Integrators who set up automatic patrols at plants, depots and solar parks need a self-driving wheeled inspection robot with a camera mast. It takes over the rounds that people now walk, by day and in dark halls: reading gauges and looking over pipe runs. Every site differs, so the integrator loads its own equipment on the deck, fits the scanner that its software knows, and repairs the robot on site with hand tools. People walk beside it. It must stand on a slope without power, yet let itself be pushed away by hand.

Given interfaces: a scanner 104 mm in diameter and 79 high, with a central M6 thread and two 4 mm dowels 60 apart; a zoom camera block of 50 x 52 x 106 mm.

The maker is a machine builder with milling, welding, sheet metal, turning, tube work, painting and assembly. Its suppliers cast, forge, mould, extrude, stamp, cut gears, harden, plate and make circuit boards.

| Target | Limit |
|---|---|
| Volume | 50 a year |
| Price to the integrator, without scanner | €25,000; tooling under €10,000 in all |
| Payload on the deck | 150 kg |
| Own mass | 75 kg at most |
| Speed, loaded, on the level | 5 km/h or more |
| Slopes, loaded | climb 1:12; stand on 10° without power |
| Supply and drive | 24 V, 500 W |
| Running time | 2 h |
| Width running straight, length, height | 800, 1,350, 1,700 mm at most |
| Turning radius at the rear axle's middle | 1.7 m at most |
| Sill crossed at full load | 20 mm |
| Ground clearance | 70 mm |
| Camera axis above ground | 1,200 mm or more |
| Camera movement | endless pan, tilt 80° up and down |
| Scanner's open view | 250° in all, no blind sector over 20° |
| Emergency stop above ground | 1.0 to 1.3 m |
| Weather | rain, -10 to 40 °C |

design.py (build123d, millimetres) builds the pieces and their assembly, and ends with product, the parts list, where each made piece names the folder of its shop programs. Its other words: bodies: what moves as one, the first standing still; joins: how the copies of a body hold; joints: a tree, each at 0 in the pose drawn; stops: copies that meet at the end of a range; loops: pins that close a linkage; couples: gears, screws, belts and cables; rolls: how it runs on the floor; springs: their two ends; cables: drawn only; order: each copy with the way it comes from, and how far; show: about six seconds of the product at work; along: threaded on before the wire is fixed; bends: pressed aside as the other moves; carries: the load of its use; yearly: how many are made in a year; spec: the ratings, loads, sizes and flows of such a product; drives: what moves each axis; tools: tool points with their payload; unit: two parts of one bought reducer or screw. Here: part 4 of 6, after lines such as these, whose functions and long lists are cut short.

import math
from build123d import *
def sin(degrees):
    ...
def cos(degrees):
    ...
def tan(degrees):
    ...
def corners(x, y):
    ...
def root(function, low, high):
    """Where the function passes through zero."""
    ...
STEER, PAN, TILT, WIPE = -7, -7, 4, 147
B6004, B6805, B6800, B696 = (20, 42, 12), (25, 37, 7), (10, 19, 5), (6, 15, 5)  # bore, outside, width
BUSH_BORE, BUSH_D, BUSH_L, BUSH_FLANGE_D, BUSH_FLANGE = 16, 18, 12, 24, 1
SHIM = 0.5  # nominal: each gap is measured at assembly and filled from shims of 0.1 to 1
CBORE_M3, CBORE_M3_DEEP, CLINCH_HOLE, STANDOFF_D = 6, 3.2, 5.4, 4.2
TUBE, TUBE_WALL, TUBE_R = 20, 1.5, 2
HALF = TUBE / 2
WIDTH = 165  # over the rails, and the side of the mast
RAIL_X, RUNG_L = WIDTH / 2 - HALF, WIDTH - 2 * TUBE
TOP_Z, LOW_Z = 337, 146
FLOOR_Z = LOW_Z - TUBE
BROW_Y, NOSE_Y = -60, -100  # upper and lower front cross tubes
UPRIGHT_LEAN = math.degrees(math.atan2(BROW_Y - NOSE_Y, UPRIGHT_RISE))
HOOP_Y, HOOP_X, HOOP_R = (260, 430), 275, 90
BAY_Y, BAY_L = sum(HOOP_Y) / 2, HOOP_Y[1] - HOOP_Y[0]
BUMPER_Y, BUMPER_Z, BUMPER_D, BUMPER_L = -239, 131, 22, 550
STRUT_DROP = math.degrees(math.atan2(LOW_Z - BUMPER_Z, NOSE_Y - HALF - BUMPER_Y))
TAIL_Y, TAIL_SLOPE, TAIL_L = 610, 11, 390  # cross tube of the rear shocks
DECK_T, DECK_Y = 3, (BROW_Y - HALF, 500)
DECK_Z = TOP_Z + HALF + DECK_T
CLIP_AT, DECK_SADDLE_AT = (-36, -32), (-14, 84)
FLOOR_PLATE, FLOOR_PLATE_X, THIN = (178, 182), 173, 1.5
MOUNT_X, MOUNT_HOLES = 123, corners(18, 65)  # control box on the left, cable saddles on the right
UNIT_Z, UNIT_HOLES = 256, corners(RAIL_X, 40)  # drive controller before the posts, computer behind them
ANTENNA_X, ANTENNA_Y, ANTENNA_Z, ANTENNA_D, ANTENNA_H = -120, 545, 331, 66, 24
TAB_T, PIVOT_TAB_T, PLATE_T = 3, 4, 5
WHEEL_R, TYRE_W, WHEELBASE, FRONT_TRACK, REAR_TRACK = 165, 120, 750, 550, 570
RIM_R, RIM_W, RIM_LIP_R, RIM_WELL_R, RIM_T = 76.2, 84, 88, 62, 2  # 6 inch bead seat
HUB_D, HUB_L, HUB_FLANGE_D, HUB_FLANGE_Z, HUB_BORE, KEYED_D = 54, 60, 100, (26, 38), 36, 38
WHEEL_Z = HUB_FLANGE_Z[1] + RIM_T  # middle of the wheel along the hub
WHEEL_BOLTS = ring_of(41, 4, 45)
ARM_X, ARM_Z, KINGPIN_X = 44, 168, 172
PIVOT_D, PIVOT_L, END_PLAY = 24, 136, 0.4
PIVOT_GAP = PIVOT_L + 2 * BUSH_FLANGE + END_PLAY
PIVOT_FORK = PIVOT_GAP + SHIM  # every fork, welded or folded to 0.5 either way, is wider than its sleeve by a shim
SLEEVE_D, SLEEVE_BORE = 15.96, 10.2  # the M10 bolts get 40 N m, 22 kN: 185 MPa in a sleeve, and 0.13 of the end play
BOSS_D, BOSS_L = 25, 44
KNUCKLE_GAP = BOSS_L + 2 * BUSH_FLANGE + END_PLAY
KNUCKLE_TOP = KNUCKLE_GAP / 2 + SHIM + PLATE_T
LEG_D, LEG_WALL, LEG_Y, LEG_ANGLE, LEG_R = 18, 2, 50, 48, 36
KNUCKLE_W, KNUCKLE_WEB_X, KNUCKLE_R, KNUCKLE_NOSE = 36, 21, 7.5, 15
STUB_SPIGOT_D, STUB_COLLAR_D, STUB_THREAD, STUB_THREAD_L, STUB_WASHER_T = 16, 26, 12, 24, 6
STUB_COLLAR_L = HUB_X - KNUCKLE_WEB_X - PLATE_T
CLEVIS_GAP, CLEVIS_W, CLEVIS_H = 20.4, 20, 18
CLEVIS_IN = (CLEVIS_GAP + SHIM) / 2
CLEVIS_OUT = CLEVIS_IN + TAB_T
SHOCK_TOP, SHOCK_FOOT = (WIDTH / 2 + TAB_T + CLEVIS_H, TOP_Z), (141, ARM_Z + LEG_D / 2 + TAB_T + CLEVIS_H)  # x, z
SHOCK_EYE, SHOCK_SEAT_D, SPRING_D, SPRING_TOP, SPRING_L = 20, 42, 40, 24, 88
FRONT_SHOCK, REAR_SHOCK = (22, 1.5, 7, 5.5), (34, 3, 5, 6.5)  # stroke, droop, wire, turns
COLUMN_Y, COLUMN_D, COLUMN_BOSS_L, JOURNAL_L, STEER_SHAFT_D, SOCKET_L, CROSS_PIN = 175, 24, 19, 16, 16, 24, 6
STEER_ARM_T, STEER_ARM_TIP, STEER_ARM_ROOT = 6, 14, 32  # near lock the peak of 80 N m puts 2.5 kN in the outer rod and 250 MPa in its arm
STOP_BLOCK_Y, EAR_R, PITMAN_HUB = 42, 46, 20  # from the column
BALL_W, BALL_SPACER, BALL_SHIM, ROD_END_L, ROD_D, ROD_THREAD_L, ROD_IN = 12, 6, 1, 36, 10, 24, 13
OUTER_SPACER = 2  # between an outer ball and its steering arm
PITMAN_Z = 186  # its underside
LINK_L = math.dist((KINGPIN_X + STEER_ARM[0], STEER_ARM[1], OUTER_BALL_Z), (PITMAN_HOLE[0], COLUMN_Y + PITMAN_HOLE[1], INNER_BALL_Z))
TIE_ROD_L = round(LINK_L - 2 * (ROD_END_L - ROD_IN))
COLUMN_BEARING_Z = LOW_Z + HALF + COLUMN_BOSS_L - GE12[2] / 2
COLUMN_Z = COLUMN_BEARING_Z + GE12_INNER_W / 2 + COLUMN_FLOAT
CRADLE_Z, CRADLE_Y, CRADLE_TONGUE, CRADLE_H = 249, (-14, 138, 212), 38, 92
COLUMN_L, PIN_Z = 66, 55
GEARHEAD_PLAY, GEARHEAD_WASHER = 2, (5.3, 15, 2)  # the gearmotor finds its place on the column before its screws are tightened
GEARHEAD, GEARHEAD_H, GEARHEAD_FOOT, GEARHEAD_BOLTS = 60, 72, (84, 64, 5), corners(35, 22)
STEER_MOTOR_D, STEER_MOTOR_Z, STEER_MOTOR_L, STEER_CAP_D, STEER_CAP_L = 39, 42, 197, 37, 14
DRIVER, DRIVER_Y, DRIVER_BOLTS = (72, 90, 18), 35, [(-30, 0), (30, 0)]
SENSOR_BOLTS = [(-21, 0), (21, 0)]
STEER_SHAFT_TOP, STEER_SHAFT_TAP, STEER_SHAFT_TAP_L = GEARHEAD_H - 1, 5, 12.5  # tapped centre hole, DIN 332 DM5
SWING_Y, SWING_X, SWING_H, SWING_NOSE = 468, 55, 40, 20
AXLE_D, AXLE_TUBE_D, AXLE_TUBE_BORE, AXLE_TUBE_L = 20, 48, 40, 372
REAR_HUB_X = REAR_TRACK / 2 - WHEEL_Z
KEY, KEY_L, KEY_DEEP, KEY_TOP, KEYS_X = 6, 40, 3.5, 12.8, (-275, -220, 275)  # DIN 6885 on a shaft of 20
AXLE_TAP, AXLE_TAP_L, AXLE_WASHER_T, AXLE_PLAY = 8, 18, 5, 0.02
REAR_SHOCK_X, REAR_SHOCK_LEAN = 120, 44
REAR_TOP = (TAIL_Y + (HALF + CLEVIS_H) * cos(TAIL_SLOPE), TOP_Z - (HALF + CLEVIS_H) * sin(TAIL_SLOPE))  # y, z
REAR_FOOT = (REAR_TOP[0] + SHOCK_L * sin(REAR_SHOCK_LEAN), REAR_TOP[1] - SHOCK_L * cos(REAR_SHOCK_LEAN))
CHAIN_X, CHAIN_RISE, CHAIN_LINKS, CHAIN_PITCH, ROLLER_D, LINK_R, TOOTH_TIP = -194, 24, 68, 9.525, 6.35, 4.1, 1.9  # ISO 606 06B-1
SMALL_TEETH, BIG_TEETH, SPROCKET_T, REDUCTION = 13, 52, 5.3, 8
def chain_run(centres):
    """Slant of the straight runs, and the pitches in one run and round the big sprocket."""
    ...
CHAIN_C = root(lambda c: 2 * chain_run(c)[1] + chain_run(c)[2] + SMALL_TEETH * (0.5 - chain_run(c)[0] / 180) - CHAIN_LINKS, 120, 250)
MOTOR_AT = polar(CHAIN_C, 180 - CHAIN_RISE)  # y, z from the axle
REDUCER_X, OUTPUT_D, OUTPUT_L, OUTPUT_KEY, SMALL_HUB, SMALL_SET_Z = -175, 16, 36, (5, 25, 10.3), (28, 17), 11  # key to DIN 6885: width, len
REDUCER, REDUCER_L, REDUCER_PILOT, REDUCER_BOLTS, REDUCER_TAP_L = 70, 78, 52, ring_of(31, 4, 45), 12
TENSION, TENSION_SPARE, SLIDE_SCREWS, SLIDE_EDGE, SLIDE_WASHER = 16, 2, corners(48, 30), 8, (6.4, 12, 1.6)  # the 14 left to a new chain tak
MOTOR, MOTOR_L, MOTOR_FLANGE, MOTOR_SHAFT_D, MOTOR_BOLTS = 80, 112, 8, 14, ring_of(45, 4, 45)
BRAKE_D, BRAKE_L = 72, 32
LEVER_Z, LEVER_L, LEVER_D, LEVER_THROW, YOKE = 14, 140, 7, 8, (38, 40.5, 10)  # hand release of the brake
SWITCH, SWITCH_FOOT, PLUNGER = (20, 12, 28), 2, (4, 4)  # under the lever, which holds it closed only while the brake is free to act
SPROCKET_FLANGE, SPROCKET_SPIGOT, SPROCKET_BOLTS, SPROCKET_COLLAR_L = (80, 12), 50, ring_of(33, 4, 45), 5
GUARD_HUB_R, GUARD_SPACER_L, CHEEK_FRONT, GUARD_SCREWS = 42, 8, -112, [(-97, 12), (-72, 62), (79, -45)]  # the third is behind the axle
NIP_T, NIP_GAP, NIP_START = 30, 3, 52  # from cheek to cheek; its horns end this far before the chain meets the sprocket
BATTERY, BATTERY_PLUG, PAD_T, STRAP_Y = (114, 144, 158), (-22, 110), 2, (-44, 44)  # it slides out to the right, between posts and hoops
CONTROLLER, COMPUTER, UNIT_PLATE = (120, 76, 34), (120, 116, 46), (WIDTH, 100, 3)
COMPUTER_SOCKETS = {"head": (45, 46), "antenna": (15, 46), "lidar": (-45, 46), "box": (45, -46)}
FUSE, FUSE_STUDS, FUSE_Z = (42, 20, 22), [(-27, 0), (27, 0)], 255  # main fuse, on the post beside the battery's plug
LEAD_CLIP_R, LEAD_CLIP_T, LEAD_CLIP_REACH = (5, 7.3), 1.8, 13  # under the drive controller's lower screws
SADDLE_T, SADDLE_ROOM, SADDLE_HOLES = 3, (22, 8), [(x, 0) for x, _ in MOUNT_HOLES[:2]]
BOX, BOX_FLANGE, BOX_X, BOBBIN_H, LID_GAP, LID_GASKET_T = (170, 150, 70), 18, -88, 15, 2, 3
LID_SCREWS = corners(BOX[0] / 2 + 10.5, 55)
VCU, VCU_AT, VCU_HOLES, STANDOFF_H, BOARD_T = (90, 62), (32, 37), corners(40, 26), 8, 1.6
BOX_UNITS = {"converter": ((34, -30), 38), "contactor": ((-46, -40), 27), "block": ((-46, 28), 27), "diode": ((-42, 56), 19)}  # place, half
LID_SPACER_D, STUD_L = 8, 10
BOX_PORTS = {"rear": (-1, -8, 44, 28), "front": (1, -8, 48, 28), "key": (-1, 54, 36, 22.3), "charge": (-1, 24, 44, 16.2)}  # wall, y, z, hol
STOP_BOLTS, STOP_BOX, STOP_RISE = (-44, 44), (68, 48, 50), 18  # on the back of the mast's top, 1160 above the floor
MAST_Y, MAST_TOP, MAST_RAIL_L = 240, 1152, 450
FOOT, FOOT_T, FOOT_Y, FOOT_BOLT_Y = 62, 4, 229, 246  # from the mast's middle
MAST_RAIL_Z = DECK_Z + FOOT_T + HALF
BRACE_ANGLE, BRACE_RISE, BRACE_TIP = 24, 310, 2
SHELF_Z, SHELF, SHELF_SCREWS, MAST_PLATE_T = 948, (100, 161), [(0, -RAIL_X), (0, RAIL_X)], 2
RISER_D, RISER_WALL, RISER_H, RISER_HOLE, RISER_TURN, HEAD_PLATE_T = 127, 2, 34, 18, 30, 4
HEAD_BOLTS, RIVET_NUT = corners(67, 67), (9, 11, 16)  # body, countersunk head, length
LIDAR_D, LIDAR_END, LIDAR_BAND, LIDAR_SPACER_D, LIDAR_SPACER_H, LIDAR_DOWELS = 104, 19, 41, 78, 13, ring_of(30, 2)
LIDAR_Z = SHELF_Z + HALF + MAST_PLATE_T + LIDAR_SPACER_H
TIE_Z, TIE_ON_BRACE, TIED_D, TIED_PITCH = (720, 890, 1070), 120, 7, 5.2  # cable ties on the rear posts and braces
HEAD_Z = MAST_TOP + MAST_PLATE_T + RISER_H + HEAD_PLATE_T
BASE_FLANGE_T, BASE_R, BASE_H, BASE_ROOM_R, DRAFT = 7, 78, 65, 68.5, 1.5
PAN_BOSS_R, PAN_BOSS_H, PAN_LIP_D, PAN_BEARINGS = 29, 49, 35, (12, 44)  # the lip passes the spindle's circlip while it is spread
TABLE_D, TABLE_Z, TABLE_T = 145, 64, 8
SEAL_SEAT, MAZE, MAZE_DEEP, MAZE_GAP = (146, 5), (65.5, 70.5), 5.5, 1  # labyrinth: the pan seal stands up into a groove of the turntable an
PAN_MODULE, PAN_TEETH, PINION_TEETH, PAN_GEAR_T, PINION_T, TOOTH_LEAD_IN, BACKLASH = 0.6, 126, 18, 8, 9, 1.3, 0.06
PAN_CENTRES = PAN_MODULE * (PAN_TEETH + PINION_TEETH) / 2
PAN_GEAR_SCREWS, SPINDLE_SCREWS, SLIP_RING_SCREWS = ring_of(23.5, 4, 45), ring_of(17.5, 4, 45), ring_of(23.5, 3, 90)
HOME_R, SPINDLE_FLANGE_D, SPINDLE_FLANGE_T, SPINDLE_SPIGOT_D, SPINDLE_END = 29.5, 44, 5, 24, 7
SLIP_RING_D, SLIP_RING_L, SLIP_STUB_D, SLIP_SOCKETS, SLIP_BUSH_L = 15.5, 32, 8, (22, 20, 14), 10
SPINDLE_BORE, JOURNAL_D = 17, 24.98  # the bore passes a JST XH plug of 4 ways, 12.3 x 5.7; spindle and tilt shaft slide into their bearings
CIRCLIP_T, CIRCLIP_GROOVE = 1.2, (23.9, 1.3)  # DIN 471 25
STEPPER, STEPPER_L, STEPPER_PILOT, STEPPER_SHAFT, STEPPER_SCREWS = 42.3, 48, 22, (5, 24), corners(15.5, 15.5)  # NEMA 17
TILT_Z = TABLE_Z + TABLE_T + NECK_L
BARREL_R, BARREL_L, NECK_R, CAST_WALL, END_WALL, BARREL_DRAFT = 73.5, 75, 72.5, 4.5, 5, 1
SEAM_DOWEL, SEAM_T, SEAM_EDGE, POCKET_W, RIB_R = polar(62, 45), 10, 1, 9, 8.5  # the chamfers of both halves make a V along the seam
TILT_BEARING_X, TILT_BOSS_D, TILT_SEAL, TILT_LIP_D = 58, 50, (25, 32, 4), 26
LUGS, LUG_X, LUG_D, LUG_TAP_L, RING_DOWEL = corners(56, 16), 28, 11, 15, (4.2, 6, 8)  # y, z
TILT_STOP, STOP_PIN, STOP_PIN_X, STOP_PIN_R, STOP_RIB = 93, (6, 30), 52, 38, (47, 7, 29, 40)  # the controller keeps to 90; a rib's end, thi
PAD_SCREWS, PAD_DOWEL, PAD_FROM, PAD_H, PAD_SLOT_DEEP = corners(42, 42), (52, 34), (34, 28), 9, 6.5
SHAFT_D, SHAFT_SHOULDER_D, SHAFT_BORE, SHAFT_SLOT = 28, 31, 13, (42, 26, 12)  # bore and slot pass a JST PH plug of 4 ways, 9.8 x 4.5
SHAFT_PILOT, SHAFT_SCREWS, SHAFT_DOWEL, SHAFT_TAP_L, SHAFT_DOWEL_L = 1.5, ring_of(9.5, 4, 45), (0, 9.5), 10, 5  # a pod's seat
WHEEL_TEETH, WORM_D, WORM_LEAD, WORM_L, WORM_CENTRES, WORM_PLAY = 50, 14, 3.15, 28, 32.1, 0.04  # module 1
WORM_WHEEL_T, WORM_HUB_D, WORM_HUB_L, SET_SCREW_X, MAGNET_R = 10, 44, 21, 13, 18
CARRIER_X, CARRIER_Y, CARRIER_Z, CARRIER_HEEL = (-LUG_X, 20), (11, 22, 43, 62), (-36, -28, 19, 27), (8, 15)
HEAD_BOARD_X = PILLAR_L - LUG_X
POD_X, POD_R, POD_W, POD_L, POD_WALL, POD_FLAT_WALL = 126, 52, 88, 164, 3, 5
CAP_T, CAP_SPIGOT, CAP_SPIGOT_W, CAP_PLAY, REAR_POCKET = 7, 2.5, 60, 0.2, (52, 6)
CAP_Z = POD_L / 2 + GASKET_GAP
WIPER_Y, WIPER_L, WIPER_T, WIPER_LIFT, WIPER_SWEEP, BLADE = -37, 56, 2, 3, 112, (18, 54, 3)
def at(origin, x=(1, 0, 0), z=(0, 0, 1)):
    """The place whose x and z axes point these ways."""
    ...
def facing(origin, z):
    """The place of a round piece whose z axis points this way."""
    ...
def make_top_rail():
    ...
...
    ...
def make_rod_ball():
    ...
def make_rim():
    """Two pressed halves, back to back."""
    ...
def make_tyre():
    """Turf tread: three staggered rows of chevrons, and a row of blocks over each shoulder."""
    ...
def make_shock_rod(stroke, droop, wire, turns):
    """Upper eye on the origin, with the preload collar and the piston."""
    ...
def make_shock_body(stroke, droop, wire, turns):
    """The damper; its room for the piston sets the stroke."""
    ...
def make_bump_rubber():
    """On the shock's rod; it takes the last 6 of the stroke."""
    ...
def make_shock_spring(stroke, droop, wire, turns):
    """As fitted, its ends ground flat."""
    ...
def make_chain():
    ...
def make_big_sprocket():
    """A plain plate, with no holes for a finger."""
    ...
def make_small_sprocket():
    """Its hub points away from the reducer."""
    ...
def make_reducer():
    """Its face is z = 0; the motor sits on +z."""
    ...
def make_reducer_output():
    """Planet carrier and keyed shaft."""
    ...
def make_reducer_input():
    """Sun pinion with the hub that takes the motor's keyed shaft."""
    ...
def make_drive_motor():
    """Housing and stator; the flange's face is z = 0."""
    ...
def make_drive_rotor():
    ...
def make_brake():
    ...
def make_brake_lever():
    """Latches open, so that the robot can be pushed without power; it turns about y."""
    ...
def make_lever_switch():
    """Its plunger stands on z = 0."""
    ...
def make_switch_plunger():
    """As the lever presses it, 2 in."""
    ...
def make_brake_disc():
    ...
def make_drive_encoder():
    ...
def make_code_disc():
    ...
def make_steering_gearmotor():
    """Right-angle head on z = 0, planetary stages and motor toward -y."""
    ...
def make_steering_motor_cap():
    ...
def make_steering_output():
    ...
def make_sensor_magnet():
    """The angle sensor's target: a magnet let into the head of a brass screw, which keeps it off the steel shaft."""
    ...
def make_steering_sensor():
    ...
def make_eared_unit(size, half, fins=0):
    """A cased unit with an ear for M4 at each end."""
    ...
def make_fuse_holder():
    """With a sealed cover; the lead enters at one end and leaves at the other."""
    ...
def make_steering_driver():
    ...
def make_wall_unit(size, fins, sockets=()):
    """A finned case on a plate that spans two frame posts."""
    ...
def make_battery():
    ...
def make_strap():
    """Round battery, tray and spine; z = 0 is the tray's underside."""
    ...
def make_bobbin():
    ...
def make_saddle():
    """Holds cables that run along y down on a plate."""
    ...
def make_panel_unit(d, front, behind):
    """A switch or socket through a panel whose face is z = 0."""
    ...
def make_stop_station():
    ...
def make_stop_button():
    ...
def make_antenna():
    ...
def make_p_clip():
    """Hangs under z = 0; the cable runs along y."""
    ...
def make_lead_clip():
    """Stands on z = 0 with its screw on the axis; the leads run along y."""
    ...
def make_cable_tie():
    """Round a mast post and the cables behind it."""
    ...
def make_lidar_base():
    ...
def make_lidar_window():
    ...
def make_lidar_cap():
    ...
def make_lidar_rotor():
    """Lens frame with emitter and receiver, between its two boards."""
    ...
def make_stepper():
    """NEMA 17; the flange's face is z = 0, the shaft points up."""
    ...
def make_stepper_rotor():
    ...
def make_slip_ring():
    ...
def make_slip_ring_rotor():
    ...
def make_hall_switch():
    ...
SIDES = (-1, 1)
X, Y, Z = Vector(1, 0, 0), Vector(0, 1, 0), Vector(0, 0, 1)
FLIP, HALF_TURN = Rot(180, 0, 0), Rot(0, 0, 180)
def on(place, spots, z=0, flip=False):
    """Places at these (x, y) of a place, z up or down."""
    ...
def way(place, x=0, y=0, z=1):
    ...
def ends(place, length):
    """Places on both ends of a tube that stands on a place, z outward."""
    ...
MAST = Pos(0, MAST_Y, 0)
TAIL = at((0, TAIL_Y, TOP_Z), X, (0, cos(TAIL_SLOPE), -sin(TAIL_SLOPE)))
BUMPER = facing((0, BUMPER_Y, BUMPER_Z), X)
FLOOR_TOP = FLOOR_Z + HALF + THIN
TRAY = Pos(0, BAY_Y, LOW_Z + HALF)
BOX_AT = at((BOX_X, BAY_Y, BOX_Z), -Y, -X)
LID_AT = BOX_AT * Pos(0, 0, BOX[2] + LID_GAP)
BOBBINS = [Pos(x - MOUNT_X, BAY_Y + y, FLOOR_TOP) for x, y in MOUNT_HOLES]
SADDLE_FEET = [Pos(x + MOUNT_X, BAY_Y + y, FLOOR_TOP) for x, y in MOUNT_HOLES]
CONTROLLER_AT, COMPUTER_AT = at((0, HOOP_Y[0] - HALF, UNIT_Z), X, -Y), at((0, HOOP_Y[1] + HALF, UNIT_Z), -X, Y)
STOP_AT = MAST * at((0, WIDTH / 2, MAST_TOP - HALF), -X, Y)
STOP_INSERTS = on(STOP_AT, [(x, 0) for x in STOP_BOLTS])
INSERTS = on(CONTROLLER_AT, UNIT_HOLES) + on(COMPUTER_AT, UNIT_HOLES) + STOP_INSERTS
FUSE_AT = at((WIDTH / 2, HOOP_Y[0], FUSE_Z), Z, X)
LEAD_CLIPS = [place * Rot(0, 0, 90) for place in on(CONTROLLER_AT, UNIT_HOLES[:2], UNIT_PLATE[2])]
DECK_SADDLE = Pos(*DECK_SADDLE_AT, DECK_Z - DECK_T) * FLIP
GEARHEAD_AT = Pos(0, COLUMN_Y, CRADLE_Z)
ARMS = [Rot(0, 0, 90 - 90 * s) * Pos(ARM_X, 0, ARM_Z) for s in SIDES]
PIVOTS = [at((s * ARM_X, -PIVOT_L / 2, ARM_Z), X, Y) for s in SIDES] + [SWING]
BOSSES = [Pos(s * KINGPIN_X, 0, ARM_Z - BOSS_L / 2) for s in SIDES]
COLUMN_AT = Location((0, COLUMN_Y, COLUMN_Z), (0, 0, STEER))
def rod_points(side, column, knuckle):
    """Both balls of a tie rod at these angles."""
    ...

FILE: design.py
def knuckle_angle(side, column):
    return root(lambda a: math.dist(*rod_points(side, column, a)) - LINK_L, -40, 40)


KNUCKLES = [Location((s * KINGPIN_X, 0, ARM_Z), (0, 0, knuckle_angle(s, STEER))) for s in SIDES]
STUBS = [k * at((s * (KNUCKLE_WEB_X + PLATE_T), 0, WHEEL_R - ARM_Z), Z, s * X) for k, s in zip(KNUCKLES, SIDES)]
BALLS = [rod_points(s, STEER, knuckle_angle(s, STEER)) for s in SIDES]

RODS = [at((a + b) / 2, Z.cross(b - a), b - a) for a, b in BALLS]  # z outward, y up
BALLS_AT = [Pos(inner) for inner, _ in BALLS] + [Pos(outer) * FLIP for _, outer in BALLS]  # z toward the pitman arm or the steering arm
BALL_NUTS = [ball * Pos(0, 0, BALL_W / 2 + grip) for ball, grip in zip(BALLS_AT, 2 * [BALL_SPACER + PLATE_T] + 2 * [OUTER_SPACER + STEER_ARM_T])]

# chain drive
SIDE_VIEW = at((0, WHEELBASE, WHEEL_R), Y, X)
CHAIN_AT = SIDE_VIEW * Location((0, 0, CHAIN_X), (0, 0, 180 - CHAIN_RISE))
CHAIN_SLANT, CHAIN_RUN, _ = chain_run(CHAIN_C)
BIG_AT = CHAIN_AT * Rot(0, 0, 90 - CHAIN_SLANT)
SMALL_AT = CHAIN_AT * Location((CHAIN_C, 0, 0), (0, 0, 90 - CHAIN_SLANT - (math.ceil(CHAIN_RUN) - CHAIN_RUN + 3) * 360 / SMALL_TEETH))
REDUCER_AT = SIDE_VIEW * Pos(*MOTOR_AT, REDUCER_X)
MOTOR_FACE = REDUCER_AT * Pos(0, 0, REDUCER_L)
LEVER_AT = MOTOR_FACE * Pos(0, 0, MOTOR_L + LEVER_Z)
SWITCH_AT = LEVER_AT * Pos((MOTOR + SWITCH[0]) / 2 + SWITCH_FOOT, 0, -LEVER_D / 2 - PLUNGER[1])
MOTOR_PLATE_AT = SIDE_VIEW * Pos(0, 0, REDUCER_X)
CHEEK_AT = MOTOR_PLATE_AT * Pos(0, 0, -GUARD_SPACER_L - THIN)
GUARD_AT = CHEEK_AT * Pos(0, 0, -NIP_T - THIN)

# wheels: front left, front right, rear left, rear right
KEY_WAY = way(BIG_AT, 1, 0, 0)
AXLE = at((0, WHEELBASE, WHEEL_R), KEY_WAY, X)
HUBS = [stub * Pos(0, 0, STUB_COLLAR_L) for stub in STUBS] + [at((s * REAR_HUB_X, WHEELBASE, WHEEL_R), KEY_WAY, s * X) for s in SIDES]
AXLE_TUBE_AT = AXLE * Pos(0, 0, -AXLE_TUBE_L / 2)
WHEEL_BEARINGS = [hub * Pos(0, 0, z) for hub in HUBS[:2] for z in (0, HUB_L - B6004[2])] + [AXLE_TUBE_AT * Pos(0, 0, z) for z in (0, AXLE_TUBE_L - B6004[2])]

# shocks, in the same order
SHOCK_EYES = ([(Vector(s * SHOCK_TOP[0], 0, SHOCK_TOP[1]), Vector(s * SHOCK_FOOT[0], 0, SHOCK_FOOT[1]), -Y) for s in SIDES]
              + [(Vector(s * REAR_SHOCK_X, *REAR_TOP), Vector(s * REAR_SHOCK_X, *REAR_FOOT), -s * X) for s in SIDES])
SHOCKS = [at(top, pin.cross(top - foot), top - foot) for top, foot, pin in SHOCK_EYES]
SPRING_SEATS = [shock * Pos(0, 0, -SPRING_TOP - SPRING_L) for shock in SHOCKS]
REAR_FORK_X = REAR_SHOCK_X + SHIM / 2
CLEVISES = ([at((s * (WIDTH / 2 + TAB_T), SHIM / 2, TOP_Z), Z, s * X) for s in SIDES] + [TAIL * at((s * REAR_FORK_X, 0, HALF), Y) for s in SIDES]
            + [Pos(s * SHOCK_FOOT[0], SHIM / 2, SHOCK_FOOT[1] - CLEVIS_H) for s in SIDES])
SHOCK_PINS = [facing(eye - pin * SHIM / 2, pin) for *eyes, pin in SHOCK_EYES for eye in eyes]  # middle of each fork; the shim lies on the nut's side

# mast
MAST_BOLTS = on(MAST, corners(RAIL_X, FOOT_BOLT_Y), DECK_Z + FOOT_T)
LIDAR_AT = MAST * Pos(0, 0, LIDAR_Z)
RISER_AT = MAST * Pos(0, 0, MAST_TOP + MAST_PLATE_T)
RISER_PORT = RISER_AT * Location((0, 0, RISER_H / 2), (0, 0, RISER_TURN))
SHELF_AT = MAST * Pos(0, 0, SHELF_Z + HALF)


def brace_place(side, end):
    up = Vector(0, -end * sin(BRACE_ANGLE), cos(BRACE_ANGLE))
    foot = Vector(side * RAIL_X, MAST_Y + end * (WIDTH / 2 + BRACE_RISE * tan(BRACE_ANGLE) - HALF / cos(BRACE_ANGLE)), MAST_RAIL_Z + HALF)
    return at(foot, up, -end * X)


RUNGS = ([MAST * Pos(-RUNG_L / 2, y, z) for y, z in ((-RAIL_X, MAST_RAIL_Z), (RAIL_X, MAST_RAIL_Z), (MAST_RAIL_L / 2 - HALF, MAST_RAIL_Z))]
         + [MAST * at((s * RAIL_X, -RUNG_L / 2, MAST_TOP - HALF), Y) for s in SIDES])
TIES = [brace_place(s, 1) * at((TIE_ON_BRACE, 0, 0), -Z, X) for s in SIDES] + [MAST * Pos(s * RAIL_X, RAIL_X, z) for z in TIE_Z for s in SIDES if z < LIDAR_Z or s < 0]

# head
BASE = MAST * Pos(0, 0, HEAD_Z)
TURRET = BASE * Rot(0, 0, PAN)
HOUSING = TURRET * Pos(0, 0, TILT_Z)
HALVES = [HOUSING * HALF_TURN, HOUSING]
PAN_MOTOR = TURRET * Pos(PAN_CENTRES, 0, TABLE_Z + TABLE_T) * FLIP
PINION_AT = TURRET * Location((PAN_CENTRES, 0, TABLE_Z + TABLE_T - STEPPER_SHAFT[1] + 0.5), (0, 0, (PAN * PAN_TEETH + 2.5 * 360) / PINION_TEETH))  # its set screw points outward
PAN_ROTOR = PINION_AT * Location((0, 0, STEPPER_SHAFT[1] - 0.5), (0, 0, 90)) * FLIP
TILTED = HOUSING * Rot(TILT, 0, 0)
TILT_AXIS = TILTED * at((0, 0, 0), Z, X)
WORM_AT = HOUSING * Location((0, WORM_CENTRES, 0), (0, 0, -90 - WHEEL_TEETH * TILT + 180 * (WHEEL_TEETH % 4 == 2)))
TILT_MOTOR = HOUSING * Pos(0, WORM_CENTRES, CARRIER_Z[0])
HEAD_BOARD_AT = HOUSING * at((HEAD_BOARD_X, 0, 0), Y, X)
CARRIER_LUGS = [(y, z) for y, z in LUGS if y > 0]
PODS = [TILTED * at((s * POD_X, 0, 0), X, -Y) for s in SIDES]
POD_TUBES = [PODS[0] * HALF_TURN, PODS[1]]
POD_MOUNTS = [tube * POD_MOUNT for tube in POD_TUBES]
HOODS = [PODS[0] * Rot(0, 180, 0), PODS[1]]
CAPS = [pod * turn * Pos(0, 0, CAP_Z) for turn in (Pos(), FLIP) for pod in PODS]  # camera, lamp, two rear
CAMERA_SEAT = CAPS[0] * Pos(0, 0, -CAP_SPIGOT)
WIPER_AT = CAMERA_SEAT * Location((0, WIPER_Y, 0), (0, 0, WIPE))
WIPER_ARM_AT = WIPER_AT * Pos(0, 0, CAP_SPIGOT + CAP_T + WIPER_LIFT)
SEAM_SCREW_AT = [half * facing((SEAM_T, y, z), X) for half in HALVES for y, z in SEAM_HOLES if y < 0]


if __name__ == "__main__":
    cross_tube, bush, tyre, rim = make_cross_tube(), make_bush(), make_tyre(), make_rim()
    nut_m4, nut_m5, nut_m8, nut_m10 = (make_lock_nut(d) for d in (4, 5, 8, 10))
    m3x6, m3x8, m3x12, m4x12, m5x12, m5x16 = (make_cap_screw(*size) for size in ((3, 6), (3, 8), (3, 12), (4, 12), (5, 12), (5, 16)))
    button_m4x8, button_m4x12, rod_end, jam_nut, magnet = make_button_screw(4, 8), make_button_screw(4, 12), make_rod_end(), make_thin_nut(8), make_pin(4, 2)
    inner_6004, outer_6004, inner_6805, outer_6805 = make_inner_ring(B6004), make_outer_ring(B6004), make_inner_ring(B6805), make_outer_ring(B6805)
    stepper, stepper_rotor, bump_rubber, saddle, spacer_2 = make_stepper(), make_stepper_rotor(), make_bump_rubber(), make_saddle(), make_ring(4.3, LID_SPACER_D, LID_GAP)

    fork_shim, m6x12 = make_ring(SLEEVE_BORE, BUSH_FLANGE_D, SHIM), make_cap_screw(6, 12)

    def copies(piece, places):
        return [place * piece for place in places]

    assembly = Compound(children=[
        *copies(make_spine(), [at((0, NOSE_Y + HALF, LOW_Z), Y)]),  # Spine
        *copies(cross_tube, [Pos(-WIDTH / 2, NOSE_Y, LOW_Z), Pos(-WIDTH / 2, BROW_Y, TOP_Z), MAST * Pos(-WIDTH / 2, -RAIL_X, MAST_TOP - HALF)]),  # Cross tube
        *copies(make_floor_cross_tube(), [Pos(-HOOP_X - HALF, y, FLOOR_Z) for y in HOOP_Y]),  # Floor cross tube
        *copies(make_floor_side_tube(), [at((s * HOOP_X, HOOP_Y[0] + HALF, FLOOR_Z), Y) for s in SIDES]),  # Floor side tube
        *copies(make_frame_post(), [at((s * RAIL_X, y, FLOOR_Z + HALF), Z, Y) for y in HOOP_Y for s in SIDES]),  # Frame post
        *copies(make_front_upright(), [at((s * RAIL_X, NOSE_Y, LOW_Z + HALF), (0, sin(UPRIGHT_LEAN), cos(UPRIGHT_LEAN)), -X) for s in SIDES]),  # Front upright
        *copies(make_top_rail(), [at((s * RAIL_X, BROW_Y + HALF, TOP_Z), Y, X) for s in SIDES]),  # Top rail
        TAIL * Pos(-TAIL_L / 2, 0, 0) * make_tail_tube(),  # Tail tube-1
        *copies(make_mast_sleeve(), on(MAST, corners(RAIL_X, FOOT_BOLT_Y), TOP_Z)),  # Mast sleeve
        *copies(make_tube_insert(), INSERTS),  # Tube insert
        TAIL * at((0, 0, HALF), X, -Y) * make_rear_loop(),  # Rear loop-1
        *copies(make_hoop(), [at((s * WIDTH / 2, y, TOP_Z), s * X, -s * Y) for y in HOOP_Y for s in SIDES]),  # Hoop
        *copies(make_bumper_strut(), [at((s * RAIL_X, NOSE_Y - HALF, LOW_Z), (0, -cos(STRUT_DROP), -sin(STRUT_DROP)), X) for s in SIDES]),  # Bumper strut
        BUMPER * make_bumper(),  # Bumper-1
        *copies(make_tube_plug(), ends(BUMPER * Pos(0, 0, -BUMPER_L / 2), BUMPER_L)),  # Bumper plug
        *copies(make_pivot_plate(), [at((0, (SHIM + s * PIVOT_FORK) / 2, ARM_Z), -s * X, s * Y) for s in SIDES]),  # Pivot plate
        *copies(make_swing_tab(), [at((x, SWING_Y, WHEEL_R), Y, X) for x in (-PIVOT_GAP / 2 - PIVOT_TAB_T, PIVOT_GAP / 2 + SHIM)]),  # Swing tab
        *copies(make_shock_plate(), [at((x, 0, TOP_Z), Y, X) for x in (-WIDTH / 2 - TAB_T, WIDTH / 2)]),  # Shock plate
        *copies(make_shock_ear(), [clevis * at((0, y, 0), X, -Y) for clevis in CLEVISES for y in (-CLEVIS_IN, CLEVIS_OUT)]),  # Shock ear
        Pos(0, COLUMN_Y, LOW_Z + HALF) * make_column_boss(),  # Column boss-1
        at((0, COLUMN_Y + STOP_BLOCK_Y, LOW_Z + HALF), Z, Y) * make_stop_block(),  # Stop block-1
        Pos(0, COLUMN_Y + STOP_BLOCK_Y, PITMAN_Z + PLATE_T) * make_block_plug(),  # Block plug-1
        Pos(0, 0, CRADLE_Z) * make_steering_cradle(),  # Steering cradle-1
        TRAY * make_battery_tray(),  # Battery tray-1
        *copies(make_floor_plate(), [Location((s * FLOOR_PLATE_X, BAY_Y, FLOOR_Z + HALF), (0, 0, 90 - 90 * s)) for s in SIDES]),  # Floor plate
        Pos(ANTENNA_X, ANTENNA_Y, ANTENNA_Z + TAB_T) * make_antenna_tab(),  # Antenna tab-1
        Pos(0, 0, TOP_Z + HALF) * make_deck(),  # Deck-1

        *copies(make_pivot_tube(), PIVOTS),  # Pivot tube
        *copies(make_kingpin_boss(), BOSSES),  # Kingpin boss
        *copies(make_arm_leg(), [arm * turn for arm in ARMS for turn in (Pos(), FLIP)]),  # Arm leg
        *copies(make_arm_gusset(), [arm * Pos(0, 0, LEG_D / 2) for arm in ARMS]),  # Arm gusset
        *copies(bush, [end for pivot in PIVOTS for end in ends(pivot, PIVOT_L)]),  # Pivot bush
        *copies(bush, [end for boss in BOSSES for end in ends(boss, BOSS_L)]),  # Kingpin bush
        Pos(0, COLUMN_Y, COLUMN_BEARING_Z) * make_spherical_inner(),  # Column bearing inner-1
        Pos(0, COLUMN_Y, COLUMN_BEARING_Z) * make_spherical_outer(),  # Column bearing outer-1
        *copies(make_pivot_sleeve(), [pivot * Pos(0, 0, (PIVOT_L - PIVOT_GAP) / 2) for pivot in PIVOTS]),  # Pivot sleeve
        *copies(fork_shim, [pivot * Pos(0, 0, (PIVOT_L + PIVOT_GAP) / 2) for pivot in PIVOTS]),  # Pivot shim
        *copies(make_bolt(10, 160), [pivot * Pos(0, 0, (PIVOT_L - PIVOT_GAP) / 2 - PIVOT_TAB_T) * FLIP for pivot in PIVOTS]),  # Pivot bolt
        *copies(nut_m10, [pivot * Pos(0, 0, (PIVOT_L + PIVOT_GAP) / 2 + SHIM + PIVOT_TAB_T) for pivot in PIVOTS]),  # Pivot nut
        *copies(make_knuckle(), [KNUCKLES[0] * HALF_TURN, KNUCKLES[1]]),  # Knuckle
        *copies(make_steering_arm(), [k * at((0, 0, WHEEL_R - ARM_Z - s * STEER_ARM_T / 2), s * X, s * Z) for k, s in zip(KNUCKLES, SIDES)]),  # Steering arm
        *copies(make_stub_axle(), STUBS),  # Stub axle
        *copies(make_kingpin_sleeve(), [k * Pos(0, 0, -KNUCKLE_GAP / 2) for k in KNUCKLES]),  # Kingpin sleeve
        *copies(fork_shim, [k * Pos(0, 0, KNUCKLE_GAP / 2) for k in KNUCKLES]),  # Kingpin shim
        *copies(make_bolt(10, 70), [k * Pos(0, 0, KNUCKLE_TOP) for k in KNUCKLES]),  # Kingpin
        *copies(nut_m10, [k * Pos(0, 0, -KNUCKLE_GAP / 2 - PLATE_T) * FLIP for k in KNUCKLES]),  # Kingpin nut
        *copies(make_shock_rod(*FRONT_SHOCK), SHOCKS[:2]),  # Front shock rod
        *copies(make_shock_rod(*REAR_SHOCK), SHOCKS[2:]),  # Rear shock rod
        *copies(make_shock_body(*FRONT_SHOCK), SHOCKS[:2]),  # Front shock body
        *copies(make_shock_body(*REAR_SHOCK), SHOCKS[2:]),  # Rear shock body
        *copies(make_shock_spring(*FRONT_SHOCK), SPRING_SEATS[:2]),  # Front shock spring
        *copies(make_shock_spring(*REAR_SHOCK), SPRING_SEATS[2:]),  # Rear shock spring
        *copies(bump_rubber, SHOCKS[:2]),  # Front bump rubber
        *copies(bump_rubber, SHOCKS[2:]),  # Rear bump rubber
        *copies(make_shock_sleeve(), [pin * Pos(0, 0, SHIM - CLEVIS_IN) for pin in SHOCK_PINS]),  # Shock sleeve
        *copies(make_ring(8.1, 14, SHIM), [pin * Pos(0, 0, -CLEVIS_IN) for pin in SHOCK_PINS]),  # Shock shim
        *copies(make_bolt(8, 40), [pin * Pos(0, 0, CLEVIS_OUT) for pin in SHOCK_PINS]),  # Shock bolt
        *copies(nut_m8, [pin * FLIP * Pos(0, 0, CLEVIS_OUT) for pin in SHOCK_PINS]),  # Shock nut

        COLUMN_AT * make_steering_column(),  # Steering column-1
        COLUMN_AT * Pos(0, 0, PITMAN_Z - COLUMN_Z) * make_pitman_arm(),  # Pitman arm-1
        COLUMN_AT * facing((-COLUMN_D / 2, 0, PIN_Z), X) * make_ring(3.6, CROSS_PIN, COLUMN_D),  # Column pin-1
        GEARHEAD_AT * make_steering_gearmotor(),  # Steering gearmotor-1
        GEARHEAD_AT * facing((0, -STEER_MOTOR_L, STEER_MOTOR_Z), -Y) * make_steering_motor_cap(),  # Steering motor cap-1
        GEARHEAD_AT * Rot(0, 0, STEER) * make_steering_output(),  # Steering output-1
        *copies(make_cap_screw(5, 20), on(GEARHEAD_AT, GEARHEAD_BOLTS, GEARHEAD_FOOT[2])),  # Gearmotor screw
        *copies(make_ring(*GEARHEAD_WASHER), on(GEARHEAD_AT, GEARHEAD_BOLTS, -TAB_T, True)),  # Gearmotor washer
        *copies(nut_m5, on(GEARHEAD_AT, GEARHEAD_BOLTS, -TAB_T - GEARHEAD_WASHER[2], True)),  # Gearmotor nut
        GEARHEAD_AT * Pos(0, 0, STEER_SHAFT_TOP) * Rot(0, 0, STEER) * make_sensor_magnet(),  # Sensor magnet-1
        GEARHEAD_AT * Pos(0, 0, GEARHEAD_H) * make_steering_sensor(),  # Steering sensor-1
        *copies(m3x8, on(GEARHEAD_AT, SENSOR_BOLTS, GEARHEAD_H + 3)),  # Sensor screw
        Pos(0, DRIVER_Y, CRADLE_Z) * make_steering_driver(),  # Steering driver-1
        *copies(button_m4x12, on(Pos(0, DRIVER_Y, CRADLE_Z), DRIVER_BOLTS, 3)),  # Driver screw
        *copies(nut_m4, on(Pos(0, DRIVER_Y, CRADLE_Z), DRIVER_BOLTS, -TAB_T, True)),  # Driver nut
        *copies(make_tie_rod(), [rod * Pos(0, 0, -TIE_ROD_L / 2) for rod in RODS]),  # Tie rod
        *copies(rod_end, [rod * FLIP * Pos(0, 0, LINK_L / 2) for rod in RODS]),  # Inner rod end
        *copies(rod_end, [rod * Pos(0, 0, LINK_L / 2) for rod in RODS]),  # Outer rod end
        *copies(make_rod_ball(), [ball * Rot(90, 0, 0) for ball in BALLS_AT[:2]]),  # Inner ball
        *copies(make_rod_ball(), [ball * Rot(90, 0, 0) for ball in BALLS_AT[2:]]),  # Outer ball
        *copies(jam_nut, [rod * Pos(0, 0, ROD_END_L - LINK_L / 2) for rod in RODS]),  # Inner jam nut
        *copies(jam_nut, [rod * FLIP * Pos(0, 0, ROD_END_L - LINK_L / 2) for rod in RODS]),  # Outer jam nut
        *copies(make_ring(8.1, 11, BALL_SPACER), [ball * Pos(0, 0, BALL_W / 2) for ball in BALLS_AT[:2]]),  # Ball spacer
        *copies(make_ring(8.1, 11, OUTER_SPACER), [ball * Pos(0, 0, BALL_W / 2) for ball in BALLS_AT[2:]]),  # Outer spacer
        *copies(make_ring(8.1, 11, BALL_SHIM), [ball * FLIP * Pos(0, 0, BALL_W / 2) for ball in BALLS_AT]),  # Ball shim
        *copies(make_bolt(8, 40), [ball * FLIP * Pos(0, 0, BALL_W / 2 + BALL_SHIM) for ball in BALLS_AT]),  # Rod end bolt
        *copies(nut_m8, BALL_NUTS),  # Rod end nut

        *copies(make_free_hub(), HUBS[:2]),  # Free hub
        *copies(make_keyed_hub(), HUBS[2:]),  # Keyed hub
        *copies(inner_6004, WHEEL_BEARINGS),  # Wheel bearing inner
        *copies(outer_6004, WHEEL_BEARINGS),  # Wheel bearing outer
        *copies(make_hub_spacer(), [hub * Pos(0, 0, B6004[2]) for hub in HUBS[:2]]),  # Hub spacer
        *copies(make_stub_washer(), [hub * Pos(0, 0, HUB_L) for hub in HUBS[:2]]),  # Stub washer
        *copies(make_lock_nut(12), [hub * Pos(0, 0, HUB_L + STUB_WASHER_T) for hub in HUBS[:2]]),  # Stub nut
        *copies(rim, [hub * Pos(0, 0, WHEEL_Z) for hub in HUBS]),  # Rim
        *copies(tyre, [hub * Pos(0, 0, WHEEL_Z) * (FLIP if k % 2 else Pos()) for k, hub in enumerate(HUBS)]),  # Tyre
        *copies(make_bolt(8, 30), [p for hub in HUBS for p in on(hub, WHEEL_BOLTS, HUB_FLANGE_Z[0], True)]),  # Wheel bolt
        *copies(nut_m8, [p for hub in HUBS for p in on(hub, WHEEL_BOLTS, WHEEL_Z + RIM_T)]),  # Wheel nut

        *copies(make_swing_tube(), [at((s * SWING_X, SWING_Y, WHEEL_R), Y, X) for s in SIDES]),  # Swing tube
        AXLE_TUBE_AT * make_axle_tube(),  # Axle tube-1
        AXLE_TUBE_AT * Pos(0, 0, AXLE_TUBE_L) * make_bore_circlip(),  # Axle circlip-1
        Pos(REDUCER_X + PLATE_T, WHEELBASE + round(MOTOR_AT[0]), WHEEL_R) * make_motor_stay(),  # Motor stay-1
        MOTOR_PLATE_AT * make_motor_plate(),  # Motor plate-1
        *copies(make_shock_tab(), [SIDE_VIEW * Location((0, 0, s * REAR_FORK_X + x), (0, 0, math.degrees(math.atan2(WHEELBASE - REAR_FOOT[0], REAR_FOOT[1] - WHEEL_R)))) for s in SIDES for x in (-CLEVIS_OUT, CLEVIS_IN)]),  # Shock tab
        AXLE * make_rear_axle(),  # Rear axle-1
        AXLE * Pos(0, 0, -AXLE_SPACER_L / 2) * make_axle_spacer(),  # Axle spacer-1
        AXLE * Pos(0, 0, AXLE_TUBE_L / 2) * make_axle_collar(),  # Axle collar-1
        *copies(make_key(), [AXLE * Pos(AXLE_D / 2 - KEY_DEEP, 0, z) for z in KEYS_X]),  # Axle key
        *copies(make_axle_washer(), [hub * Pos(0, 0, HUB_L) for hub in HUBS[2:]]),  # Axle washer
        *copies(make_bolt(8, 20), [hub * Pos(0, 0, HUB_L + AXLE_WASHER_T) for hub in HUBS[2:]]),  # Axle bolt
        AXLE * FLIP * Pos(0, 0, AXLE_TUBE_L / 2) * make_sprocket_collar(),  # Sprocket collar-1
        AXLE * FLIP * Pos(0, 0, SPROCKET_SEAT) * make_sprocket_hub(),  # Sprocket hub-1
        BIG_AT * make_big_sprocket(),  # Big sprocket-1
        *copies(make_cap_screw(6, 16), on(BIG_AT, SPROCKET_BOLTS, SPROCKET_T / 2)),  # Sprocket screw
        SMALL_AT * make_small_sprocket(),  # Small sprocket-1
        SMALL_AT * facing((OUTPUT_KEY[2] - 0.3 + 5, 0, -SMALL_SET_Z), X) * make_set_screw(5, 5),  # Sprocket set screw-1
        CHAIN_AT * make_chain(),  # Chain-1
        REDUCER_AT * make_reducer(),  # Reducer-1
        SMALL_AT * Pos(0, 0, REDUCER_X - CHAIN_X) * make_reducer_output(),  # Reducer output-1
        REDUCER_AT * make_reducer_input(),  # Reducer input-1
        REDUCER_AT * Pos(0, 0, -PLATE_T) * make_reducer_plate(),  # Reducer plate-1
        *copies(make_bolt(5, 16), on(REDUCER_AT, REDUCER_BOLTS, -PLATE_T, True)),  # Reducer bolt
        *copies(make_ring(*SLIDE_WASHER), on(REDUCER_AT, SLIDE_SCREWS, PLATE_T)),  # Slide washer
        *copies(m6x12, on(REDUCER_AT, SLIDE_SCREWS, PLATE_T + SLIDE_WASHER[2])),  # Slide screw
        MOTOR_FACE * make_drive_motor(),  # Drive motor-1
        MOTOR_FACE * make_drive_rotor(),  # Drive rotor-1
        MOTOR_FACE * Pos(0, 0, MOTOR_L) * make_brake(),  # Brake-1
        MOTOR_FACE * Pos(0, 0, MOTOR_L) * make_brake_disc(),  # Brake disc-1
        LEVER_AT * make_brake_lever(),  # Brake lever-1
        SWITCH_AT * make_lever_switch(),  # Lever switch-1
        SWITCH_AT * make_switch_plunger(),  # Switch plunger-1
        MOTOR_FACE * Pos(0, 0, MOTOR_L + BRAKE_L) * make_drive_encoder(),  # Drive encoder-1
        MOTOR_FACE * Pos(0, 0, MOTOR_L + BRAKE_L) * make_code_disc(),  # Code disc-1
        *copies(m5x16, on(MOTOR_FACE, MOTOR_BOLTS, MOTOR_FLANGE)),  # Motor screw
        GUARD_AT * make_chain_guard(),  # Chain guard-1
        CHEEK_AT * make_guard_cheek(),  # Guard cheek-1
        GUARD_AT * Pos(0, 0, THIN) * make_nip_guard(),  # Nip guard-1
        GUARD_AT * Pos(*GUARD_SCREWS[2], THIN) * make_ring(4.3, LID_SPACER_D, NIP_T),  # Guard post-1
        *copies(make_ring(4.3, LID_SPACER_D, GUARD_SPACER_L), on(CHEEK_AT, GUARD_SCREWS, THIN)),  # Guard spacer
        *copies(make_cap_screw(4, 55), on(MOTOR_PLATE_AT, GUARD_SCREWS, PLATE_T)),  # Guard screw
        *copies(nut_m4, on(GUARD_AT, GUARD_SCREWS, 0, True)),  # Guard nut

        TRAY * Pos(0, 0, THIN) * make_battery_pad(),  # Battery pad-1
        TRAY * Pos(0, 0, THIN + PAD_T) * make_battery(),  # Battery-1
        *copies(make_strap(), [TRAY * Pos(0, y, 0) for y in STRAP_Y]),  # Battery strap
        FUSE_AT * make_fuse_holder(),  # Fuse holder-1
        *copies(make_weld_stud(), on(FUSE_AT, FUSE_STUDS)),  # Fuse stud
        *copies(make_ring(4.3, 9, 0.8), on(FUSE_AT, FUSE_STUDS, 3)),  # Fuse washer
        *copies(nut_m4, on(FUSE_AT, FUSE_STUDS, 3.8)),  # Fuse nut
        *copies(make_lead_clip(), LEAD_CLIPS),  # Lead clip
        BOX_AT * make_control_box(),  # Control box-1
        LID_AT * make_box_lid(),  # Box lid-1
        LID_AT * Pos(0, 0, -(LID_GAP + LID_GASKET_T) / 2) * make_lid_gasket(),  # Lid gasket-1
        *copies(make_clinch_nut(), on(BOX_AT, LID_SCREWS, BOX[2] - THIN, True) + on(SHELF_AT, SHELF_SCREWS, MAST_PLATE_T)),  # Clinch nut
        *copies(spacer_2, on(BOX_AT, LID_SCREWS, BOX[2])),  # Lid spacer
        *copies(button_m4x8, on(LID_AT, LID_SCREWS, THIN)),  # Lid screw
        *copies(make_ring(3, STANDOFF_D, STANDOFF_H), on(BOX_AT, VCU_POSTS)),  # Standoff
        BOX_AT * Pos(*VCU_AT, STANDOFF_H) * make_vehicle_board(),  # Vehicle board-1
        *copies(m3x6, on(BOX_AT, VCU_POSTS, STANDOFF_H + BOARD_T)),  # Vehicle board screw
        BOX_AT * Pos(*BOX_UNITS["converter"][0], THIN) * make_eared_unit((64, 56, 28), BOX_UNITS["converter"][1], 7),  # Converter-1
        BOX_AT * Pos(*BOX_UNITS["contactor"][0], THIN) * make_eared_unit((42, 40, 34), BOX_UNITS["contactor"][1]),  # Contactor-1
        BOX_AT * Pos(*BOX_UNITS["block"][0], THIN) * make_eared_unit((42, 32, 16), BOX_UNITS["block"][1]),  # Fuse block-1
        BOX_AT * Pos(*BOX_UNITS["diode"][0], THIN) * make_eared_unit((26, 14, 8), BOX_UNITS["diode"][1]),  # Charge diode-1
        *copies(make_stud(), on(BOX_AT, BOX_STUDS)),  # Box stud
        *copies(nut_m4, on(BOX_AT, BOX_STUDS, THIN + 3)),  # Stud nut
        *copies(make_grommet(BOX_PORTS["rear"][3], THIN, 22), [BOX_AT * port(name) for name in ("rear", "front")]),  # Box grommet
        BOX_AT * port("key") * make_panel_unit(22, 14, 34),  # Isolator-1
        BOX_AT * port("key") * Pos(0, 0, -THIN - 5) * make_ring(22, 29, 5),  # Isolator nut-1
        BOX_AT * port("charge") * make_panel_unit(16, 9, 16),  # Charge socket-1
        BOX_AT * port("charge") * Pos(0, 0, -THIN - 3) * make_ring(16, 21, 3),  # Socket nut-1
        BOX_AT * port("charge") * make_socket_cap(),  # Socket cap-1
        *copies(make_bobbin(), BOBBINS),  # Rubber mount
        *copies(nut_m4, [foot * Pos(0, 0, BOBBIN_H + THIN) for foot in BOBBINS] + [foot * FLIP * Pos(0, 0, THIN) for foot in BOBBINS]),  # Mount nut
        *copies(saddle, [Pos(MOUNT_X, BAY_Y + y, FLOOR_TOP) for _, y in MOUNT_HOLES[1:3]] + [DECK_SADDLE]),  # Cable saddle
        *copies(button_m4x12, [foot * Pos(0, 0, SADDLE_T) for foot in SADDLE_FEET] + on(DECK_SADDLE, SADDLE_HOLES, -DECK_T, True)),  # Saddle screw
        *copies(nut_m4, [foot * FLIP * Pos(0, 0, THIN) for foot in SADDLE_FEET] + on(DECK_SADDLE, SADDLE_HOLES, SADDLE_T)),  # Saddle nut
        CONTROLLER_AT * make_wall_unit(CONTROLLER, 8),  # Drive controller-1
        *copies(m5x12, [clip * Pos(0, 0, LEAD_CLIP_T) for clip in LEAD_CLIPS] + on(CONTROLLER_AT, UNIT_HOLES[2:], UNIT_PLATE[2])),  # Controller screw
        COMPUTER_AT * make_wall_unit(COMPUTER, 12, COMPUTER_SOCKETS.values()),  # Computer-1
        *copies(m5x12, on(COMPUTER_AT, UNIT_HOLES, UNIT_PLATE[2])),  # Computer screw
        STOP_AT * make_stop_station(),  # Stop station-1
        STOP_AT * Pos(0, STOP_RISE, STOP_BOX[2]) * make_stop_button(),  # Stop button-1
        *copies(m5x12, [insert * Pos(0, 0, 3) for insert in STOP_INSERTS]),  # Stop screw
        Pos(ANTENNA_X, ANTENNA_Y, ANTENNA_Z + TAB_T) * make_antenna(),  # Antenna-1
        Pos(ANTENNA_X, ANTENNA_Y, ANTENNA_Z) * FLIP * m6x12,  # Antenna screw-1
        Pos(*CLIP_AT, DECK_Z - DECK_T) * make_p_clip(),  # Cable clip-1
        Pos(*CLIP_AT, DECK_Z) * make_bolt(5, 12),  # Clip bolt-1
        Pos(*CLIP_AT, DECK_Z - DECK_T - 2) * FLIP * nut_m5,  # Clip nut-1

        *copies(make_mast_foot(), [MAST * Location((0, s * FOOT_Y, DECK_Z), (0, 0, 90 - 90 * s)) for s in SIDES]),  # Mast foot
        *copies(make_mast_rail(), [MAST * at((s * RAIL_X, -MAST_RAIL_L / 2, MAST_RAIL_Z), Y) for s in SIDES]),  # Mast rail
        *copies(make_mast_post(), [MAST * at((x, y, MAST_RAIL_Z + HALF), Z, X) for x, y in corners(RAIL_X, RAIL_X)]),  # Mast post
        *copies(make_mast_brace(), [brace_place(*corner) for corner in corners(1, 1)]),  # Mast brace
        *copies(make_rung(), RUNGS),  # Rung
        *copies(make_shelf_rung(), [MAST * Pos(-RUNG_L / 2, s * RAIL_X, SHELF_Z) for s in SIDES]),  # Shelf rung
        MAST * at((-WIDTH / 2, RAIL_X, MAST_TOP - HALF), X, Y) * make_stop_tube(),  # Stop tube-1
        MAST * Pos(0, (RAIL_X + MAST_RAIL_L / 2 - HALF) / 2, MAST_RAIL_Z + HALF) * make_mast_rear_plate(),  # Mast rear plate-1
        SHELF_AT * make_lidar_shelf(),  # Lidar shelf-1
        *copies(make_bolt(4, 25), on(SHELF_AT, SHELF_SCREWS, -TUBE, True)),  # Shelf bolt
        MAST * Pos(0, 0, MAST_TOP) * make_mast_top_plate(),  # Mast top plate-1
        RISER_AT * Rot(0, 0, RISER_TURN) * make_riser(),  # Riser-1
        RISER_AT * Pos(0, 0, RISER_H) * make_head_plate(),  # Head plate-1
        RISER_PORT * facing((0, RISER_D / 2, 0), Y) * make_grommet(RISER_HOLE, RISER_WALL + 0.8, 12),  # Riser grommet-1
        *copies(make_bolt(8, 25), MAST_BOLTS),  # Mast bolt
        *copies(make_cable_tie(), TIES),  # Cable tie
        LIDAR_AT * Pos(0, 0, -LIDAR_SPACER_H) * make_lidar_spacer(),  # Lidar spacer-1
        *copies(make_pin(4, 20), on(LIDAR_AT, LIDAR_DOWELS, -LIDAR_SPACER_H - MAST_PLATE_T)),  # Lidar dowel
        LIDAR_AT * make_lidar_base(),  # Lidar base-1
        LIDAR_AT * Pos(0, 0, LIDAR_END) * make_lidar_window(),  # Lidar window-1
        LIDAR_AT * Pos(0, 0, LIDAR_END + LIDAR_BAND) * make_lidar_cap(),  # Lidar cap-1
        LIDAR_AT * make_lidar_rotor(),  # Lidar rotor-1
        LIDAR_AT * FLIP * Pos(0, 0, LIDAR_SPACER_H + MAST_PLATE_T) * make_cap_screw(6, 25),  # Lidar screw-1

        BASE * make_head_base(),  # Head base-1
        *copies(make_cap_screw(6, 25), on(BASE, HEAD_BOLTS, BASE_FLANGE_T)),  # Head screw
        *copies(make_rivet_nut(), on(BASE, HEAD_BOLTS)),  # Head nut
        *copies(inner_6805, [BASE * Pos(0, 0, z) for z in PAN_BEARINGS]),  # Pan bearing inner
        *copies(outer_6805, [BASE * Pos(0, 0, z) for z in PAN_BEARINGS]),  # Pan bearing outer
        BASE * Pos(0, 0, PAN_BEARINGS[0] + B6805[2]) * make_pan_spacer(),  # Pan spacer-1
        BASE * Pos(0, 0, PAN_BOSS_H) * make_pan_gear(),  # Pan gear-1
        *copies(m3x12, on(BASE, PAN_GEAR_SCREWS, PAN_BOSS_H + PAN_GEAR_T - CBORE_M3_DEEP)),  # Pan gear screw
        BASE * Pos(-HOME_R, 0, PAN_BOSS_H + PAN_GEAR_T - 2) * magnet,  # Home magnet-1
        BASE * Pos(0, 0, BASE_H - SEAL_SEAT[1]) * make_pan_seal(),  # Pan seal-1
        TURRET * make_pan_spindle(),  # Pan spindle-1
        TURRET * Pos(0, 0, PAN_BEARINGS[0] - CIRCLIP_T) * make_circlip(),  # Spindle circlip-1
        TURRET * Pos(0, 0, TABLE_Z) * make_turntable(),  # Turntable-1
        *copies(m4x12, on(TURRET, SPINDLE_SCREWS, TABLE_Z + TABLE_T)),  # Spindle screw
        *copies(make_pin(3, 12), on(TURRET, FOOT_DOWELS, TABLE_Z + TABLE_T - 6)),  # Foot dowel
        TURRET * Pos(-HOME_R, 0, PAN_BOSS_H + PAN_GEAR_T + 1.5) * make_hall_switch(),  # Hall switch-1
        BASE * make_slip_ring(),  # Slip ring-1
        TURRET * make_slip_ring_rotor(),  # Slip ring rotor-1
        TURRET * Pos(0, 0, SLIP_RING_L + 16 - SLIP_BUSH_L) * make_ring(SLIP_STUB_D - 0.5, SPINDLE_BORE + 0.4, SLIP_BUSH_L),  # Slip ring bush-1
        *copies(m3x8, on(BASE, SLIP_RING_SCREWS, -2.5, True)),  # Slip ring screw
        *copies(stepper, [PAN_MOTOR, TILT_MOTOR]),  # Stepper
        *copies(stepper_rotor, [PAN_ROTOR, WORM_AT * Pos(0, 0, CARRIER_Z[0])]),  # Stepper rotor
        *copies(m3x12, on(TURRET, PAN_MOTOR_SCREWS, TABLE_Z, True) + on(HOUSING, TILT_MOTOR_SCREWS, CARRIER_Z[1])),  # Stepper screw
        PINION_AT * make_pan_pinion(),  # Pan pinion-1
        PINION_AT * PINION_SET * Pos(0, 0, 5) * make_set_screw(3, 3),  # Pinion set screw-1

        *copies(make_housing_half(), HALVES),  # Housing half
        *copies(make_cap_screw(4, 20), SEAM_SCREW_AT),  # Seam screw
        *copies(make_pin(3, 10), [HOUSING * facing((-5, s * SEAM_DOWEL[0], SEAM_DOWEL[1]), X) for s in SIDES]),  # Seam dowel
        *copies(make_cap_screw(4, 16), on(TURRET, PAD_SCREWS, TABLE_Z, True)),  # Housing screw
        *copies(make_lip_seal(*TILT_SEAL), [half * facing((BARREL_L - END_WALL - TILT_SEAL[2], 0, 0), X) for half in HALVES]),  # Tilt seal
        *copies(inner_6805, [half * facing((TILT_BEARING_X, 0, 0), X) for half in HALVES]),  # Tilt bearing inner
        *copies(outer_6805, [half * facing((TILT_BEARING_X, 0, 0), X) for half in HALVES]),  # Tilt bearing outer
        TILT_AXIS * make_tilt_shaft(),  # Tilt shaft-1
        TILT_AXIS * facing((0, STOP_PIN_R - STOP_PIN[1], -STOP_PIN_X), Y) * make_pin(*STOP_PIN),  # Stop pin-1
        *copies(make_pin(3, 8), [mount * Pos(*SHAFT_DOWEL, -SHAFT_DOWEL_L) for mount in POD_MOUNTS]),  # Pod dowel
        TILT_AXIS * make_worm_wheel(),  # Worm wheel-1
        TILT_AXIS * facing((SHAFT_D / 2 - 1 + 8, 0, SET_SCREW_X), X) * make_set_screw(5, 8),  # Wheel set screw-1
        TILT_AXIS * Pos(-MAGNET_R, 0, WORM_HUB_L - 2) * magnet,  # Home magnet-2
        HOUSING * make_worm_carrier(),  # Worm carrier-1
